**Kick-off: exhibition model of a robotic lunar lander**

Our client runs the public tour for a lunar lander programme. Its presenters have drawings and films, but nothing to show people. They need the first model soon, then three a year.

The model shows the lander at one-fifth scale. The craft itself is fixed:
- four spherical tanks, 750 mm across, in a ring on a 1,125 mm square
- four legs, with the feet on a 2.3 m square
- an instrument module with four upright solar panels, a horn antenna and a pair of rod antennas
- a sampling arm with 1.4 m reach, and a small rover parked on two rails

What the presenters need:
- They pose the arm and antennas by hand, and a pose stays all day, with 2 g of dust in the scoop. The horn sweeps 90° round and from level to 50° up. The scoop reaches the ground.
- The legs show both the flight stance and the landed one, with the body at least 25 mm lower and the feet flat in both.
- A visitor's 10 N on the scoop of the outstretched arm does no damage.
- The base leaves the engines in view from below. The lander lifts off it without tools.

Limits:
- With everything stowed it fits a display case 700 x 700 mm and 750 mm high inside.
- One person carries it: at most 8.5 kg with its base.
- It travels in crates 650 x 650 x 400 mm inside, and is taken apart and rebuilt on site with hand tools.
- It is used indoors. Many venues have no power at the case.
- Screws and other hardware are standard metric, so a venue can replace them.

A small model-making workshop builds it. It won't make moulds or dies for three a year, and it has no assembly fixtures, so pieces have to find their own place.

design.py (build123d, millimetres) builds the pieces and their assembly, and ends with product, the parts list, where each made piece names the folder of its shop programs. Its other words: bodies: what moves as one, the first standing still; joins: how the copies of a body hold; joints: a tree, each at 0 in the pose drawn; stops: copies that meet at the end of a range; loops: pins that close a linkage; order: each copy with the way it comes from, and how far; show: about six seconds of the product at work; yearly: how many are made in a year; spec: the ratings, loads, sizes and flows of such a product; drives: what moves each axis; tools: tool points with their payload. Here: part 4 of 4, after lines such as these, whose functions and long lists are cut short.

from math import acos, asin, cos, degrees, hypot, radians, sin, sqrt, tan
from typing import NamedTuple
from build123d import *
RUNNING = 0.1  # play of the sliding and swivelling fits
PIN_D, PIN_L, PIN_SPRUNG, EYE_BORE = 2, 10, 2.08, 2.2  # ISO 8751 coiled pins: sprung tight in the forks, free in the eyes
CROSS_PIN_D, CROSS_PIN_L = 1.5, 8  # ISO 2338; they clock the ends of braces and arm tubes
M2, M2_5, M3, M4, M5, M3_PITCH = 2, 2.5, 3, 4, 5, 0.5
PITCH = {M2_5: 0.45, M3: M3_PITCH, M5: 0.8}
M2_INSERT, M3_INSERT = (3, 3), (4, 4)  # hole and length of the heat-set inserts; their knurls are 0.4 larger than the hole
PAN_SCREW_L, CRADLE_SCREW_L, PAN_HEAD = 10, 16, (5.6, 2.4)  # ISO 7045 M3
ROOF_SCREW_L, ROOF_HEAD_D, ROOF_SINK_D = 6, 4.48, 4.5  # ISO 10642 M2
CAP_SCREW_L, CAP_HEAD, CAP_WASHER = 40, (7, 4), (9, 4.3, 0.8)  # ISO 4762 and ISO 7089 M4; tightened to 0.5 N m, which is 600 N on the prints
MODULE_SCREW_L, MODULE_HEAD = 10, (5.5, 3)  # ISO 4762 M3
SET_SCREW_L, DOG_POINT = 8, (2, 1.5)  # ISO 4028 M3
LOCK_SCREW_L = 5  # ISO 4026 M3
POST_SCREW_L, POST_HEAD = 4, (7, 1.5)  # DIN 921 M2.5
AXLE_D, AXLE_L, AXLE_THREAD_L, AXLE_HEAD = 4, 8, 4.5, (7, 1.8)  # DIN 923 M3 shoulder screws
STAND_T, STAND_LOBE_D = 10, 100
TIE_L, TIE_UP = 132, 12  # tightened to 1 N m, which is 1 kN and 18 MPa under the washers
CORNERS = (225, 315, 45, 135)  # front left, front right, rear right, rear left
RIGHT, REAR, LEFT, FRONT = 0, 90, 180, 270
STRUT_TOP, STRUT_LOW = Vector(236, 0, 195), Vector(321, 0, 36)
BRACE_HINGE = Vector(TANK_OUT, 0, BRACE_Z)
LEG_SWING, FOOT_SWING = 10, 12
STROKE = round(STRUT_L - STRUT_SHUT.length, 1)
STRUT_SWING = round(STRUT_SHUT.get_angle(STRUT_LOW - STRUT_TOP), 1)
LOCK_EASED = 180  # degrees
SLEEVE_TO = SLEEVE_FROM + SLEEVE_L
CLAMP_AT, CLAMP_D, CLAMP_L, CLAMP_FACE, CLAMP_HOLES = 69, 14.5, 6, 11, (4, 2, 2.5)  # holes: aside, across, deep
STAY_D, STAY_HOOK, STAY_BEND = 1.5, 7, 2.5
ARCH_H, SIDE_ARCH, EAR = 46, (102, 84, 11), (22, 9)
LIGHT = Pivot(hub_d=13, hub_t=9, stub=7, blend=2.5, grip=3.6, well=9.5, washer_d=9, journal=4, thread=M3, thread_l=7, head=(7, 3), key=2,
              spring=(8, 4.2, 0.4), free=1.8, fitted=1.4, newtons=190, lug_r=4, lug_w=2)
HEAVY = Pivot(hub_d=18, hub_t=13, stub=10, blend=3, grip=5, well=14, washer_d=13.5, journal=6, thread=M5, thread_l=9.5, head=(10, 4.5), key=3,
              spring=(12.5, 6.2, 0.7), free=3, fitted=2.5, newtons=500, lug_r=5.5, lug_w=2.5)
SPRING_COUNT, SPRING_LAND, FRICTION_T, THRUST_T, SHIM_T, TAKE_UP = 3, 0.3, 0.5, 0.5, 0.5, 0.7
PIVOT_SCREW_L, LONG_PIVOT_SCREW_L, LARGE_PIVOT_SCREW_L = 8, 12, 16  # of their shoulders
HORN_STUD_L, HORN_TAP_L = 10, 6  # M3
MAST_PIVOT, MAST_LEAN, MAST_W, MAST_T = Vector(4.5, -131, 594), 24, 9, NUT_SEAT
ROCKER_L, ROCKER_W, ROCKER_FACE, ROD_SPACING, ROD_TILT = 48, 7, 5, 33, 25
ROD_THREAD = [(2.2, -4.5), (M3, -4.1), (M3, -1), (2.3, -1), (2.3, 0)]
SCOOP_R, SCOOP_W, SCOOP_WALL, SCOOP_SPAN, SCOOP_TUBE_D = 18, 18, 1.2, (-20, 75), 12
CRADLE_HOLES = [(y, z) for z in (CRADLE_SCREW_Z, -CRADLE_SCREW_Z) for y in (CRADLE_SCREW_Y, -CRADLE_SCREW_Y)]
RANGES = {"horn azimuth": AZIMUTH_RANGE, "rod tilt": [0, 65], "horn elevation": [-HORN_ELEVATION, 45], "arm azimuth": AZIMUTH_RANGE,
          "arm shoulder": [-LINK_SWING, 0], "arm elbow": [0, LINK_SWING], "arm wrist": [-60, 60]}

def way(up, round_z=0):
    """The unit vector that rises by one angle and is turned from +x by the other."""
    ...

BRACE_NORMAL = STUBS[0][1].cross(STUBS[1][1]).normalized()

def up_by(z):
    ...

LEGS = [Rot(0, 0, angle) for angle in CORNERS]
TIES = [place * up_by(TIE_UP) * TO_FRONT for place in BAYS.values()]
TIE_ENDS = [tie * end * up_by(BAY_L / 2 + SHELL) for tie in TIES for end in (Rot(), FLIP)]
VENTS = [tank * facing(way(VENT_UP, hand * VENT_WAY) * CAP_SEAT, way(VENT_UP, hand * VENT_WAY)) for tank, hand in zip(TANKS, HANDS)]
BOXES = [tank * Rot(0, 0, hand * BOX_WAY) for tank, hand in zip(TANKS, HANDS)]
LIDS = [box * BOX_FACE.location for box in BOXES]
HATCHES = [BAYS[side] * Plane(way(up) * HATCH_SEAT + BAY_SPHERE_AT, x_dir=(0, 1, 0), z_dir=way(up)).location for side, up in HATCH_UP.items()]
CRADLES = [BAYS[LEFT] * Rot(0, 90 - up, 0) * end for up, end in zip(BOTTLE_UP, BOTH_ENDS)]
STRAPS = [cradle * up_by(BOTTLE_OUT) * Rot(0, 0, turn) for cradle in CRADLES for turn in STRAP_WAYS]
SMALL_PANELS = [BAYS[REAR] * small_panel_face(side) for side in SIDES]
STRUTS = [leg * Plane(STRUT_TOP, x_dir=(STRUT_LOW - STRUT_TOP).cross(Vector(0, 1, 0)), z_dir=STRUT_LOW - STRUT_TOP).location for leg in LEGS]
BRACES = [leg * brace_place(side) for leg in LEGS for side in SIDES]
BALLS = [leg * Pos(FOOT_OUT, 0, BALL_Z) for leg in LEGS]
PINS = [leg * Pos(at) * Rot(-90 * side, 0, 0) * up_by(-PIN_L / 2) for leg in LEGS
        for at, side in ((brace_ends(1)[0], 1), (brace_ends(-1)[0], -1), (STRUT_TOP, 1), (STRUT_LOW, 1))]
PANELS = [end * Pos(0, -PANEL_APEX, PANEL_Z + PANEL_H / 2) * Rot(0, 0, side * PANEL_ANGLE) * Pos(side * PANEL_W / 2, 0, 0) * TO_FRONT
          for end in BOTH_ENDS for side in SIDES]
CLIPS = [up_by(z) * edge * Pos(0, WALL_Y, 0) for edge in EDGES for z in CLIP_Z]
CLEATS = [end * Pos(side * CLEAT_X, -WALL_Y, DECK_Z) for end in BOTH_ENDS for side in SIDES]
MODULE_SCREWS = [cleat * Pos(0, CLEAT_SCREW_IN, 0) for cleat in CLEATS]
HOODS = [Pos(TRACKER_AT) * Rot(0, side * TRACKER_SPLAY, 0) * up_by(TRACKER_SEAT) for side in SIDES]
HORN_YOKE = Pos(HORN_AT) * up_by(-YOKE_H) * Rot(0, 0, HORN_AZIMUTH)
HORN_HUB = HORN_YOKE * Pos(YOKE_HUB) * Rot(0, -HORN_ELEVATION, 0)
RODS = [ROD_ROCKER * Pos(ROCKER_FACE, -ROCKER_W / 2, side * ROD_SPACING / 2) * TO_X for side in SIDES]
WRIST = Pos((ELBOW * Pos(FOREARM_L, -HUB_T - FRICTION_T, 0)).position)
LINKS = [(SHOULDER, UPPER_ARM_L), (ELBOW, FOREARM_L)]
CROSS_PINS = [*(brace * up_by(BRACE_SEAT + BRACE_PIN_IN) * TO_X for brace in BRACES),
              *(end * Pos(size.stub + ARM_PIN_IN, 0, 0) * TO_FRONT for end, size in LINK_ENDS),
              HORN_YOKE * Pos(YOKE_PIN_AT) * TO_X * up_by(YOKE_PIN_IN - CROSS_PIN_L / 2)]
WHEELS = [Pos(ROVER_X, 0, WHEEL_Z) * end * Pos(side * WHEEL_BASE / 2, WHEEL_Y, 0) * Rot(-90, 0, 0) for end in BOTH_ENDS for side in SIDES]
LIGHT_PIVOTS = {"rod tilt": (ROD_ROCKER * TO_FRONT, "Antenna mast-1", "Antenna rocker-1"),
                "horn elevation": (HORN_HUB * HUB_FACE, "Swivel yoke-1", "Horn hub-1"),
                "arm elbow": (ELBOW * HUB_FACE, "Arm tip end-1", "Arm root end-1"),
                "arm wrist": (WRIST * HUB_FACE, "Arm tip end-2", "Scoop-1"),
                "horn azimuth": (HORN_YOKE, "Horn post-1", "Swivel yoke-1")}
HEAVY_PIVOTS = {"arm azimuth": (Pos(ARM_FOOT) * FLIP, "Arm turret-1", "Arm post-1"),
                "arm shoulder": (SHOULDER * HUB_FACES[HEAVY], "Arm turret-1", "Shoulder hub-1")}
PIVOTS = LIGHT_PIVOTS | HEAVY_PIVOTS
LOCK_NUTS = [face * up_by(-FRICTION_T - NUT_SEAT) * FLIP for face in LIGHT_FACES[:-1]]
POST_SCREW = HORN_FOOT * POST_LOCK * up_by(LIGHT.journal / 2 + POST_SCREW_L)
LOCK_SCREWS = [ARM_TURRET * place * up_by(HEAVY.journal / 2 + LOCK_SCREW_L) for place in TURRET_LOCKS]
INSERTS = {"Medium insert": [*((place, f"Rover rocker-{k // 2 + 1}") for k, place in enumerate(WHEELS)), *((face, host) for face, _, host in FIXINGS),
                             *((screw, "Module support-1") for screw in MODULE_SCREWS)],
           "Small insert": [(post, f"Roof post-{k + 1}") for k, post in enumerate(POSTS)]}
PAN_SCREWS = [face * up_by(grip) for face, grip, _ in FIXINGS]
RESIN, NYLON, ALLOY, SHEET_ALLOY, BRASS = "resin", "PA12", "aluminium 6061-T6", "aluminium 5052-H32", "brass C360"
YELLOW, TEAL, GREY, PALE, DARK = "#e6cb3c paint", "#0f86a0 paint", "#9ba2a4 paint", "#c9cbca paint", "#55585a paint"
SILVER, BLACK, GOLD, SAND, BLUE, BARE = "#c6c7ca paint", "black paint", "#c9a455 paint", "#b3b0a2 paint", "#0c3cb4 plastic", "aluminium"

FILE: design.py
MADE = {
    ("acrylic", "clear"): ["Stand"],
    (RESIN, YELLOW): ["Yellow tank bottom", "Yellow tank top"],
    (RESIN, TEAL): ["Teal tank bottom", "Teal tank top"],
    (RESIN, GREY): ["Front bay", "Right bay", "Rear bay", "Left bay", "Nose camera", "Rover mast"],
    (RESIN, "#85888a paint"): ["Tank box", "Equipment rack", "Roof camera"],
    (RESIN, SILVER): ["Front sphere", "Rear sphere", "Gas bottle", "Bottle cradle", "Feed line", "Thruster cluster", "Rover wheel", "Hub cap"],
    (RESIN, PALE): ["Box lid"],
    (RESIN, SAND): ["Valve panel", "Hatch", "Radar shelf", "Doppler antenna"],
    (RESIN, DARK): ["Side camera", "Rear camera", "Tracker mount", "Engine head"],
    (RESIN, BLACK): ["Radar box", "Panel block", "Panel foot", "Rover sensor"],
    (NYLON, BLACK): ["Roof post", "Wall cleat"],
    (NYLON, GOLD): ["Rover body"],
    (NYLON, GREY): ["Module support", "Engine ring", "Brace boss", "Rover cradle", "Rover rocker", "Stereo camera", "Outrigger",
                    "Mast step", "Whip foot"],
    (NYLON, DARK): ["Strut bracket", "Stay fork"],
    (NYLON, SAND): ["Scoop"],
    (NYLON, SILVER): ["Knuckle"],
    (ALLOY, BARE): ["Filler cap", "Vent nipple", "Dome", "Support stud", "Main nozzle", "Landing nozzle", "Tie spacer", "Strut sleeve", "Strut band",
                    "Strut gland", "Strut rod", "Brace", "Foot pad", "Whip antenna", "Horn post", "Swivel yoke", "Horn hub", "Horn", "Antenna mast",
                    "Antenna rocker", "Rod antenna"],
    (ALLOY, "black anodised aluminium"): ["Arm post", "Arm turret", "Shoulder hub", "Arm root end", "Arm tip end"],
    (ALLOY, BLACK): ["Strut eye", "Rod eye", "Brace ferrule"],
    (ALLOY, DARK): ["Tracker hood", "Upper arm", "Forearm"],
    (ALLOY, "#96583a paint"): ["Sole"],
    (BRASS, "nickel"): ["Ball stud"],
    ("acetal (POM)", "black plastic"): ["Strut bush", "Large friction disc"],
    ("acetal (POM)", "white plastic"): ["Friction disc"],
    ("stainless steel 304", "stainless steel"): ["Bottle strap", "Doppler stay", "Rail stay"],
    (SHEET_ALLOY, PALE): ["Radiator", "Rear rail", "Front rail"],
    ("ABS", "#b4b8bc plastic"): ["End wall", "Rear wall", "Equipment panel", "Front rib", "Rear rib", "Camera rib", "Antenna rib", "Roof rib"],
    ("ABS", "#0a1030 plastic"): ["Solar panel"],
    ("ABS", BLUE): ["Solar cells", "Small cells"],
    ("ABS", "#14235f plastic"): ["Rover cells"],
}
BOUGHT = {"Tie rod": f"ROD M5x{TIE_L}", "Tie washer": "ISO7089 M5", "Tie nut": "ISO4032 M5", "Hinge pin": f"coiled pin ISO 8751 {PIN_D} x {PIN_L}",
          "Stud nut": "ISO4032 M4", "Cradle nut": "ISO4032 M3", "Medium insert": "INSERT M3x4", "Small insert": "INSERT M2x3",
          "Cap screw": f"ISO4762 M4x{CAP_SCREW_L}", "Cap washer": "ISO7089 M4", "Module screw": f"ISO4762 M3x{MODULE_SCREW_L}",
          "Roof screw": f"ISO10642 M2x{ROOF_SCREW_L}", "Pan screw": f"ISO7045 M3x{PAN_SCREW_L}", "Horn stud": f"ROD M3x{HORN_STUD_L}",
          "Cross pin": f"ISO2338 {CROSS_PIN_D}x{CROSS_PIN_L}", "Set screw": f"dog point set screw ISO 4028 M3 x {SET_SCREW_L}",
          "Cradle screw": f"ISO7045 M3x{CRADLE_SCREW_L}", "Plain washer": "ISO7089 M3", "Lock nut": "ISO4032 M3", "Lock screw": f"ISO4026 M3x{LOCK_SCREW_L}",
          "Post screw": f"slotted pan head screw DIN 921 M2.5 x {POST_SCREW_L}", "Axle screw": f"shoulder screw DIN 923 M3, shoulder {AXLE_D} x {AXLE_L}"}


def male_thread(start, end, d=M3):
    return [{"male": True, "d": d, "pitch": PITCH[d], "from": [0, 0, start], "to": [0, 0, end]}]


pieces = {name: {"folder": name.lower().replace(" ", "_"), "material": material, "finish": finish}
          for (material, finish), names in MADE.items() for name in names}
pieces |= {name: {"bought": standard} for name, standard in BOUGHT.items()}
pieces["Yellow tank bottom"]["folder"] = pieces["Teal tank bottom"]["folder"] = "tank_bottom"
pieces["Bottle strap"]["flexible"] = True
pieces["Hinge pin"] |= {"material": "spring steel", "finish": "steel", "grams": 0.1}
pieces["Plain washer"]["finish"] = "blackened steel"
pieces["Set screw"] |= {"material": "steel", "finish": "blackened steel", "grams": 0.3, "threads": male_thread(0, DOG_POINT[1] - SET_SCREW_L)}
pieces["Post screw"] |= {"material": "steel", "finish": "zinc steel", "grams": 0.5, "threads": male_thread(0, -POST_SCREW_L, M2_5)}
pieces["Axle screw"] |= {"material": "steel", "finish": "zinc steel", "grams": 1.5, "threads": male_thread(-AXLE_L, -AXLE_L - AXLE_THREAD_L)}
for name, size, length, grams in (("Pivot screw", LIGHT, PIVOT_SCREW_L, 2), ("Long pivot screw", LIGHT, LONG_PIVOT_SCREW_L, 2.4),
                                  ("Large pivot screw", HEAVY, LARGE_PIVOT_SCREW_L, 7.4)):
    pieces[name] = {"bought": f"socket shoulder screw ISO 7379 M{size.thread}, shoulder {size.journal} x {length}, class 12.9", "material": "steel",
                    "finish": "steel", "grams": grams, "threads": male_thread(-length, -length - size.thread_l, size.thread)}
for prefix, size, grams in (("", LIGHT, (0.06, 0.2, 0.34)), ("large ", HEAVY, (0.12, 0.45, 1.5))):
    ring, (outside, bore, thick) = f"{size.journal + RUNNING} x {size.washer_d}", size.spring
    stack = f"{SPRING_COUNT} disc springs DIN 2093 A, {outside} x {bore} x {thick}, in series: {size.free} free, {size.newtons} N at {size.fitted}"
    for (name, standard, material, finish), mass in zip((("thrust washer", f"PTFE washer {ring} x {THRUST_T}", "PTFE", "white plastic"),
                                                         ("shim", f"hardened shim washer {ring} x {SHIM_T}", "spring steel", "steel"),
                                                         ("spring stack", stack, "spring steel", "steel")), grams):
        pieces[(prefix + name).capitalize()] = {"bought": standard, "material": material, "finish": finish, "grams": mass}
pieces["Rod antenna"]["threads"] = male_thread(ROD_THREAD[2][1], ROD_THREAD[0][1])
pieces["Antenna rocker"]["threads"] = [{"male": False, "d": M3, "pitch": M3_PITCH, "from": [ROCKER_FACE, -ROCKER_W / 2, z], "to": [0, -ROCKER_W / 2, z]}
                                       for z in (ROD_SPACING / 2, -ROD_SPACING / 2)]

ABOVE, BELOW = Vector(0, 0, 1), Vector(0, 0, -1)
BOTTOMS, TOPS = ([f"{colour} tank {half}-{k}" for k in (1, 2) for colour in ("Yellow", "Teal")] for half in ("bottom", "top"))
YOKE_PIN = f"Cross pin-{len(CROSS_PINS)}"
bodies = {"lander": []}
joins, joints, loops, stops = [], [], [], []


def some(name, *numbers):
    return [f"{name}-{k}" for k in numbers]


def every(name, count):
    return some(name, *range(1, count + 1))


def z_of(place):
    return place.z_axis.direction


def x_of(place):
    return place.x_axis.direction


def put(what, side=None, travel=40):
    step = {"put": [what] if isinstance(what, str) else what}
    return step if side is None else step | {"from": list(side), "travel": travel}


def bond(copy, *hosts):
    joins.extend([copy, host, "glue"] for host in hosts)


def lock(screw, nut):
    bond(screw, nut)  # removable threadlocker


def glue(copy, hosts, side, travel=40):
    """The step that puts a copy in its place with epoxy."""
    bond(copy, *([hosts] if isinstance(hosts, str) else hosts))
    return put(copy, side, travel)


def aside(name, steps, side, travel=60):
    return [{"group": name, "steps": steps}, put("@" + name, side, travel)]


def press(copy, host, side, travel):
    joins.append([copy, host, "press"])
    return put(copy, side, travel)


def inserts_in(host):
    """The steps that give a nylon piece its inserts."""
    return [press(f"{name}-{k}", host, z_of(place), M3_INSERT[1])  # knurled and set with heat
            for name, seats in INSERTS.items() for k, (place, copy) in enumerate(seats, 1) if copy == host]


STACK = ("Friction disc", "Thrust washer", "Shim", "Spring stack", "Pivot screw")
FITTINGS = {joint: [f"{name}-{k}" for name in (*STACK, "Lock nut")] for k, joint in enumerate(LIGHT_PIVOTS, 1)}
FITTINGS["horn azimuth"][-2:] = ["Long pivot screw-1", "Post screw-1"]
FITTINGS |= {joint: [*(f"Large {name.lower()}-{k}" for name in STACK), f"Lock screw-{k}"] for k, joint in enumerate(HEAVY_PIVOTS, 1)}
LOCKS = dict(zip(PIVOTS, [*LOCK_NUTS, POST_SCREW, *LOCK_SCREWS]))


def pivot_steps(joint, link=None):
    """The steps that close a friction pivot on its tapped piece: disc, hub (or the link built on it), washers and springs; the screw is set, then locked."""
    (face, _, hub_copy), (disc, *stack, keeper) = PIVOTS[joint], FITTINGS[joint]
    out = z_of(face)
    return [put(disc, out, 30), *(aside(f"{joint} link", link, out) if link else [put(hub_copy, out)]), *(put(copy, out, 30) for copy in stack),
            put(keeper, z_of(LOCKS[joint]), 15)]


def hinge(name, on, moves, at, axis, limits=None, **more):
    joints.append({"name": name, "type": "hinge", "on": on, "moves": moves, "at": list(at), "axis": list(axis), **more} | ({"range": limits} if limits else {}))


def ring_steps():
    steps = [put(BOTTOMS[0]), glue("Tie spacer-1", BOTTOMS[0], way(0, RIGHT)), glue("Front bay-1", BOTTOMS[0], way(0, RIGHT), 120),
             glue(BOTTOMS[1], "Front bay-1", way(0, RIGHT)), glue("Tie spacer-4", BOTTOMS[0], way(0, REAR)), glue("Left bay-1", BOTTOMS[0], way(0, REAR), 120),
             glue("Tie spacer-2", BOTTOMS[1], way(0, REAR)),
             *aside("right bay", [put("Right bay-1"), *(glue(name, "Right bay-1", way(0, LEFT), 10) for name in every("Cradle nut", len(CRADLE_HOLES)))], way(0, REAR), 120),
             *aside("rear tanks", [put(BOTTOMS[3]), glue("Tie spacer-3", BOTTOMS[3], way(0, RIGHT)), glue("Rear bay-1", BOTTOMS[3], way(0, RIGHT), 120),
                                   glue(BOTTOMS[2], "Rear bay-1", way(0, RIGHT))], way(0, REAR))]
    bond("Right bay-1", *BOTTOMS[1:3])
    bond("Left bay-1", BOTTOMS[3])
    steps += [put(f"Tie rod-{k + 1}", z_of(tie), 270) for k, tie in enumerate(TIES)]
    steps += [put(f"Tie {part}-{k + 1}", z_of(end), 20) for k, end in enumerate(TIE_ENDS) for part in ("washer", "nut")]
    for k, (top, bottom) in enumerate(zip(TOPS, BOTTOMS), 1):
        bond(top, bottom)
        for tie_nut in some("Tie nut", 2 * k - 1, 2 * k):
            lock(f"Tie rod-{k}", tie_nut)
        steps += [*aside(f"tank top {k}", [put(top), glue(f"Stud nut-{k}", top, BELOW, 70)], ABOVE, 80), glue(f"Filler cap-{k}", top, ABOVE),
                  glue(f"Vent nipple-{k}", top, z_of(VENTS[k - 1])), glue(f"Strut bracket-{k}", top, x_of(LEGS[k - 1])),
                  glue(f"Thruster cluster-{k}", bottom, x_of(LEGS[k - 1])), *(glue(boss, bottom, BELOW) for boss in some("Brace boss", 2 * k - 1, 2 * k))]
    bond("Engine ring-1", "Front bay-1", "Right bay-1", "Rear bay-1", "Left bay-1")
    nozzles = [glue(nozzle, "Engine ring-1", BELOW, 80) for nozzle in ["Main nozzle-1", *every("Landing nozzle", 2)]]
    return steps + aside("engines", [put("Engine ring-1"), *nozzles], BELOW, 90) + [glue("Engine head-1", "Main nozzle-1", ABOVE, 100)]


def leg_steps(k):
    """Leg k: its bodies, joints and steps. With the set screw eased, the foot swings up about the brace hinge and the rod slides into the sleeve."""
    leg, strut, pair = LEGS[k - 1], STRUTS[k - 1], (2 * k - 1, 2 * k)
    out, down, across = x_of(leg), z_of(strut), -leg.y_axis.direction
    top_eye, sleeve, band, gland, bush, rod = (f"Strut {name}-{k}" for name in ("eye", "sleeve", "band", "gland", "bush", "rod"))
    knuckle, ball, pad, sole, rod_eye, screw = (f"{name}-{k}" for name in ("Knuckle", "Ball stud", "Foot pad", "Sole", "Rod eye", "Set screw"))
    braces = [*some("Brace", *pair), *some("Cross pin", *pair), *some("Brace ferrule", *range(4 * k - 3, 4 * k + 1))]
    bodies.update({f"leg {k}": [knuckle, ball, f"Hinge pin-{4 * k}", *braces], f"sleeve {k}": [top_eye, sleeve, band, gland, bush],
                   f"strut lock {k}": [screw], f"rod {k}": [rod, rod_eye], f"foot {k}": [pad, sole]})
    eased = {f"strut lock {k}": LOCK_EASED}
    hinge(f"leg {k}", "lander", f"leg {k}", (leg * Pos(BRACE_HINGE)).position, across, [0, LEG_SWING], after=eased)  # both hinges end on the strut's stops
    hinge(f"strut pivot {k}", "lander", f"sleeve {k}", strut.position, across, [0, STRUT_SWING], after=eased)
    joints.append({"name": f"strut lock {k}", "type": "screw", "on": f"sleeve {k}", "moves": f"strut lock {k}", "at": list((strut * up_by(CLAMP_AT)).position),
                   "axis": list(x_of(strut)), "pitch": M3_PITCH, "range": [0, 360 * SET_SCREW_L / M3_PITCH], "comes_out": True})
    joints.append({"name": f"strut {k}", "type": "slide", "on": f"sleeve {k}", "moves": f"rod {k}", "at": list((strut * up_by(SLEEVE_TO)).position),
                   "axis": list(-down), "range": [0, STROKE], "holds_by": [screw, rod], "after": eased})
    joints.append({"name": f"foot {k}", "type": "ball", "on": f"leg {k}", "moves": f"foot {k}",
                   "at": list(BALLS[k - 1].position), "axis": list(ABOVE), "range": [-FOOT_SWING, FOOT_SWING]})  # 19 where no brace is in the way
    loops.append({"between": [f"rod {k}", f"leg {k}"], "at": list((leg * Pos(STRUT_LOW)).position), "axis": list(across)})
    for joint, shut in (("strut", STROKE), ("leg", LEG_SWING), ("strut pivot", STRUT_SWING)):
        stops.extend({"joint": f"{joint} {k}", "at": at, "between": [rod, screw]} for at in (0, shut))
    stops.append({"joint": f"strut lock {k}", "at": 0, "between": [rod, screw]})
    frame = [put(pad), put(ball, BELOW), glue(sole, pad, BELOW), glue(knuckle, ball, ABOVE)]
    for n in pair:
        brace, along = f"Brace-{n}", z_of(BRACES[n - 1])
        bond(brace, knuckle)
        frame += [*aside(f"brace {n}", [put(brace), glue(f"Brace ferrule-{2 * n - 1}", brace, -along), glue(f"Brace ferrule-{2 * n}", brace, along)], -along),
                  glue(f"Cross pin-{n}", knuckle, BRACE_NORMAL.rotate(Axis.Z, CORNERS[k - 1]))]
    telescope = [put(sleeve), put(bush, down), glue(gland, sleeve, down), glue(band, sleeve, -down, 70), glue(top_eye, sleeve, -down),
                 put(rod, down, 60), glue(rod_eye, rod, down), put(screw, x_of(strut))]
    # The braces are pinned into their forks while the epoxy in the knuckle is wet, so the tank is the jig that sets their spread
    forks = [*some("Brace boss", *pair), f"Strut bracket-{k}", knuckle]
    pins = [press(f"Hinge pin-{n + 1}", fork, z_of(PINS[n]), 12) for n, fork in enumerate(forks, 4 * k - 4)]
    return [*aside(f"braces {k}", frame, out), *pins[:2], *aside(f"strut {k}", telescope, out + ABOVE), *pins[2:]]


def fittings_steps():
    steps = []
    for k, lid in enumerate([*every("Box lid", 3), "Valve panel-1"]):
        steps += [glue(f"Tank box-{k + 1}", TOPS[k], x_of(BOXES[k]), 70), glue(lid, f"Tank box-{k + 1}", z_of(LIDS[k]))]
    steps += [glue("Dome-1", "Valve panel-1", z_of(LIDS[3])), glue("Feed line-1", "Front bay-1", way(-45, FRONT))]
    for k, end in enumerate(("Front", "Rear")):
        steps += [glue(f"{end} sphere-1", f"{end} bay-1", ABOVE), glue(f"Hatch-{k + 1}", f"{end} sphere-1", z_of(HATCHES[k]))]
    for k, place in enumerate(CRADLES, 1):
        cradle, bottle = f"Bottle cradle-{k}", f"Gas bottle-{k}"
        straps = [glue(f"Bottle strap-{n + 1}", bottle, z_of(STRAPS[n]) + 2 * x_of(STRAPS[n]), 10) for n in range(3 * k - 3, 3 * k)]
        bond(cradle, "Left bay-1")
        steps += aside(f"bottle {k}", [put(cradle), glue(bottle, cradle, z_of(place)), *straps], z_of(place))
    bond("Radar shelf-1", "Left bay-1", "Outrigger-1")
    outrigger = {"put": ["Outrigger-1"], "path": [[0, 0, 6], [-40, 0, 0]]}
    steps += aside("radar", [put("Radar shelf-1"), glue("Radar box-1", "Radar shelf-1", BELOW), outrigger], way(-55, LEFT))
    steps.append(glue("Doppler antenna-1", "Rear bay-1", way(-45, REAR)))
    for k, side in enumerate((LEFT, RIGHT)):
        steps += [glue(f"Small cells-{k + 1}", "Doppler antenna-1", z_of(SMALL_PANELS[k])),
                  glue(f"Doppler stay-{k + 1}", ["Doppler antenna-1", "Rear bay-1"], way(0, side), STAY_HOOK)]
    return steps


def rover_steps():
    rover = [put("Rover body-1"), *inserts_in("Rover body-1"), glue("Rover cells-1", "Rover body-1", ABOVE), glue("Rover mast-1", "Rover body-1", ABOVE),
             glue("Rover sensor-1", "Rover body-1", BELOW)]
    for k, side in enumerate((REAR, FRONT), 1):
        rocker = f"Rover rocker-{k}"
        bond(rocker, "Rover body-1")
        rover += aside(f"rocker {k}", [put(rocker), *inserts_in(rocker)], way(0, side))
    for k, place in enumerate(WHEELS, 1):
        rover += [*(put(f"{name}-{k}", z_of(place)) for name in ("Rover wheel", "Axle screw")), glue(f"Hub cap-{k}", f"Rover wheel-{k}", z_of(place))]
    screws = every("Pan screw", len(PAN_SCREWS))
    rails = [put("Rover cradle-1"), *inserts_in("Rover cradle-1"), put(["Rear rail-1", "Front rail-1"], BELOW), put(screws[:4], BELOW)]
    for k, (rail, side) in enumerate((("Rear rail-1", REAR), ("Front rail-1", FRONT)), 1):
        rails += [glue(f"Rail stay-{k}", "Rover cradle-1", way(0, side)), glue(f"Stay fork-{k}", [rail, f"Rail stay-{k}"], way(0, side))]
    rails += [glue("Stereo camera-1", "Rover cradle-1", ABOVE), *arm_steps()]
    # For packing, two screws free the rover, and four more the cradle with its rails and the arm
    return [*aside("rails and arm", rails, way(0, RIGHT), 200), put(some("Plain washer", 5, 6, 7, 8), way(0, RIGHT)),
            put(every("Cradle screw", len(CRADLE_HOLES)), way(0, RIGHT)), *aside("rover", rover, way(0, RIGHT), 160), put(screws[4:], BELOW, 60)]


def link_steps(k, root, link):
    tip, along = f"Arm tip end-{k}", x_of(LINKS[k - 1][0])
    pins = [glue(f"Cross pin-{n}", end, way(0, FRONT)) for n, end in enumerate((root, tip), len(BRACES) + 2 * k - 1)]
    return [put(root), glue(link, root, along), glue(tip, link, along), *pins]


def arm_steps():
    """The arm is built and set on the bench, then its post is glued into the cradle."""
    upper_arm, forearm = link_steps(1, "Shoulder hub-1", "Upper arm-1"), link_steps(2, "Arm root end-1", "Forearm-1") + pivot_steps("arm wrist")
    bond("Arm post-1", "Rover cradle-1")
    return aside("arm", [put("Arm turret-1"), *pivot_steps("arm azimuth"), *pivot_steps("arm shoulder", upper_arm), *pivot_steps("arm elbow", forearm)], ABOVE)


def module_steps():
    spine, walls, ribs = "Equipment panel-1", ["End wall-1", "Rear wall-1"], (["Front rib-1", "Antenna rib-1"], ["Rear rib-1", "Camera rib-1"])
    core = [put(spine), glue("Equipment rack-1", spine, way(0, LEFT)), glue("Equipment rack-2", spine, way(0, RIGHT)),
            glue("Whip foot-1", spine, way(0, LEFT)), glue("Whip antenna-1", [spine, "Whip foot-1"], way(0, LEFT))]
    for wall, pair, side in zip(walls, ribs, (FRONT, REAR)):
        core += [glue(wall, spine, way(0, side)), *(glue(name, wall, way(0, side)) for name in pair)]
    core += [glue("Side camera-1", walls[0], way(0, REAR)), glue("Nose camera-1", "Front rib-1", BELOW), glue("Rear camera-1", "Camera rib-1", ABOVE)]
    core += [glue("Mast step-1", ["Antenna rib-1", walls[0]], BELOW)]
    for k, place in enumerate(PANELS):
        blocks, panel = [*some("Panel block", 2 * k + 1, 2 * k + 2), f"Panel foot-{k + 1}"], f"Solar panel-{k + 1}"
        core += [*(glue(name, walls[k // 2], x_of(CLIPS[2 * k])) for name in blocks),
                 glue(panel, ribs[k // 2] + blocks, z_of(place)), glue(f"Solar cells-{k + 1}", panel, z_of(place))]
    # The posts are screwed to the radiator first, which holds them in place while they are glued on
    roof = [put("Radiator-1")]
    for k, host in enumerate((walls[0], walls[0], spine, spine), 1):
        post = f"Roof post-{k}"
        bond(post, host)
        roof += [*aside(f"roof post {k}", [put(post), *inserts_in(post)], BELOW), put(f"Roof screw-{k}", ABOVE)]
    bond("Roof camera-1", spine)
    bond("Roof rib-1", *walls)
    core += [*aside("roof camera", [put("Roof camera-1"), glue("Roof rib-1", "Roof camera-1", BELOW)], ABOVE), glue("Tracker mount-1", spine, ABOVE),
             *(glue(f"Tracker hood-{k + 1}", "Tracker mount-1", z_of(place)) for k, place in enumerate(HOODS))]
    # The cleats come last and are screwed down while their epoxy is wet, so all four feet and both walls bear on the deck
    core += [glue(f"Wall cleat-{k + 1}", walls[k // 2], place.y_axis.direction, 10) for k, place in enumerate(CLEATS)]
    # Later a ball-ended key reaches these screws from the open sides; the whole module then lifts off and uncovers the support's own screws
    clamps = [{"put": [f"{name}-{k}"], "path": [[0, 0, MODULE_SCREW_L + EAR[1]], [place.position.X, 0, 0]]}
              for k, place in enumerate(MODULE_SCREWS, 1) for name in ("Plain washer", "Module screw")]
    return [put(every("Support stud", 4), ABOVE), *aside("support", [put("Module support-1"), *inserts_in("Module support-1")], ABOVE),
            put(every("Cap washer", 4), ABOVE, 60), put(every("Cap screw", 4), ABOVE, 100), *aside("module", core, ABOVE),
            *clamps, *aside("roof", roof, ABOVE)]


def antenna_steps():
    rods = [put("Antenna mast-1"), *pivot_steps("rod tilt"), *(put(f"Rod antenna-{k}", z_of(place)) for k, place in enumerate(RODS, 1))]
    horn = [put("Horn post-1"), *pivot_steps("horn azimuth"), glue(YOKE_PIN, "Swivel yoke-1", -x_of(HORN_YOKE)),
            *pivot_steps("horn elevation"), put("Horn stud-1", x_of(HORN_HUB)), put("Horn-1", x_of(HORN_HUB))]
    lock("Horn stud-1", "Horn hub-1")  # horn and rods unscrew for packing
    for host in ("Antenna rib-1", "Mast step-1"):
        bond(host, "Antenna mast-1", "Horn post-1")
    return aside("horn antenna", horn, ABOVE) + aside("rod antennas", rods, way(90 - MAST_LEAN), 100)


order = [*ring_steps(), *(step for k in (1, 2, 3, 4) for step in leg_steps(k)), *fittings_steps(), *module_steps(), *rover_steps(), *antenna_steps(),
         put("Stand-1", BELOW)]

# Antennas and arm are set by hand, and each pivot stays by the friction that its disc springs keep up
bodies |= {joint: [PIVOTS[joint][2]] for joint in RANGES} | {"arm azimuth": ["Arm turret-1"]}
bodies["horn azimuth"] += [YOKE_PIN]
bodies["rod tilt"] += every("Rod antenna", 2)
bodies["horn elevation"] += ["Horn stud-1", "Horn-1"]
bodies["arm shoulder"] += ["Upper arm-1", "Arm tip end-1", *some("Cross pin", 9, 10)]
bodies["arm elbow"] += ["Forearm-1", "Arm tip end-2", *some("Cross pin", 11, 12)]
# Antennas and arm stand stowed, as for launch: the lower rod's disc lies over the horn's neck, so the rods are raised before the horn
UNSTOW_FIRST = {"horn elevation": {"rod tilt": 60}, "arm shoulder": {"arm azimuth": -40, "arm elbow": 150},
                "arm elbow": {"arm shoulder": -30}, "arm wrist": {"arm elbow": 40}}


def body_of(copy):
    return next((name for name, members in bodies.items() if copy in members), "lander")


for joint, limits in RANGES.items():
    face, host, hub_copy = PIVOTS[joint]
    fixed, axis = (hub_copy, -z_of(face)) if body_of(host) == joint else (host, z_of(face))
    bodies[body_of(host)] += FITTINGS[joint]
    hinge(joint, body_of(fixed), joint, face.position, axis, limits, holds_by=[FITTINGS[joint][0], hub_copy], after=UNSTOW_FIRST.get(joint, {}))
    stops += [{"joint": joint, "at": at, "between": [host, hub_copy]} for at in limits]

# The rover's wheels stand on the rails and run free on their shoulder screws
for k, place in enumerate(WHEELS, 1):
    bodies[f"wheel {k}"] = [f"Rover wheel-{k}", f"Hub cap-{k}"]
    lock(f"Axle screw-{k}", f"Medium insert-{k}")
    hinge(f"wheel {k}", "lander", f"wheel {k}", place.position, z_of(place))

# The lander rests on its clear plate, with the soles' spigots in the four slots. Lifted straight up, it leaves the plate behind.
bodies["stand"] = ["Stand-1"]
joints.append({"name": "stand", "type": "slide", "on": "lander", "moves": "stand", "at": [0, 0, STAND_T], "axis": list(BELOW), "range": [0, STAND_T], "loose": True})


def named(steps):
    return [copy for step in steps for copy in (named(step["steps"]) if "group" in step else step["put"]) if copy[0] != "@"]


bodies["lander"] = [copy for copy in named(order) if body_of(copy) == "lander"]


def all_four(joint, value):
    return {f"{joint} {k}": value for k in (1, 2, 3, 4)}


product = {
    "name": "Luna-Glob lander, exhibition model",
    "yearly": 3,
    "pieces": pieces,
    "bodies": bodies,
    "joins": joins,
    "joints": joints,
    "loops": loops,
    "stops": stops,
    "order": order,
    "drives": [],  # the model has no motor, supply, board or cable: every axis is moved by hand
    "tools": [{"on": "Scoop-1", "at": list((WRIST * Pos(SCOOP_R / 2, 0, 0)).position), "payload_kg": 0.002}],
    "show": [
        {"move": all_four("strut lock", LOCK_EASED), "seconds": 0.2},
        {"move": all_four("strut", STROKE), "seconds": 0.5},
        {"move": all_four("strut", 0), "seconds": 0.5},
        {"move": all_four("strut lock", 0), "seconds": 0.2},
        {"move": {"rod tilt": 60, "horn azimuth": 40, "arm azimuth": -40, "arm shoulder": -30, "arm elbow": 120}, "seconds": 1.2},
        {"move": {"horn elevation": 35, "arm shoulder": -150, "arm wrist": 20}, "seconds": 1.2},
        {"move": {"arm wrist": -60, "arm elbow": 105} | all_four("wheel", 180), "seconds": 0.7},
        {"move": {"arm shoulder": -30, "arm elbow": 90, "horn elevation": 0}, "seconds": 1},
        {"move": {"arm shoulder": 0, "arm elbow": 0, "arm wrist": 0, "arm azimuth": 0, "horn azimuth": 0, "rod tilt": 0}, "seconds": 1},
    ],
    "spec": {"grams": 7000,  # the mass is an estimate, with the stand
             "loads": [{"joint": joint, "newton_metres": 2.8} for joint in ("arm azimuth", "arm shoulder")]},  # 10 N at the outstretched scoop, against a stop
}
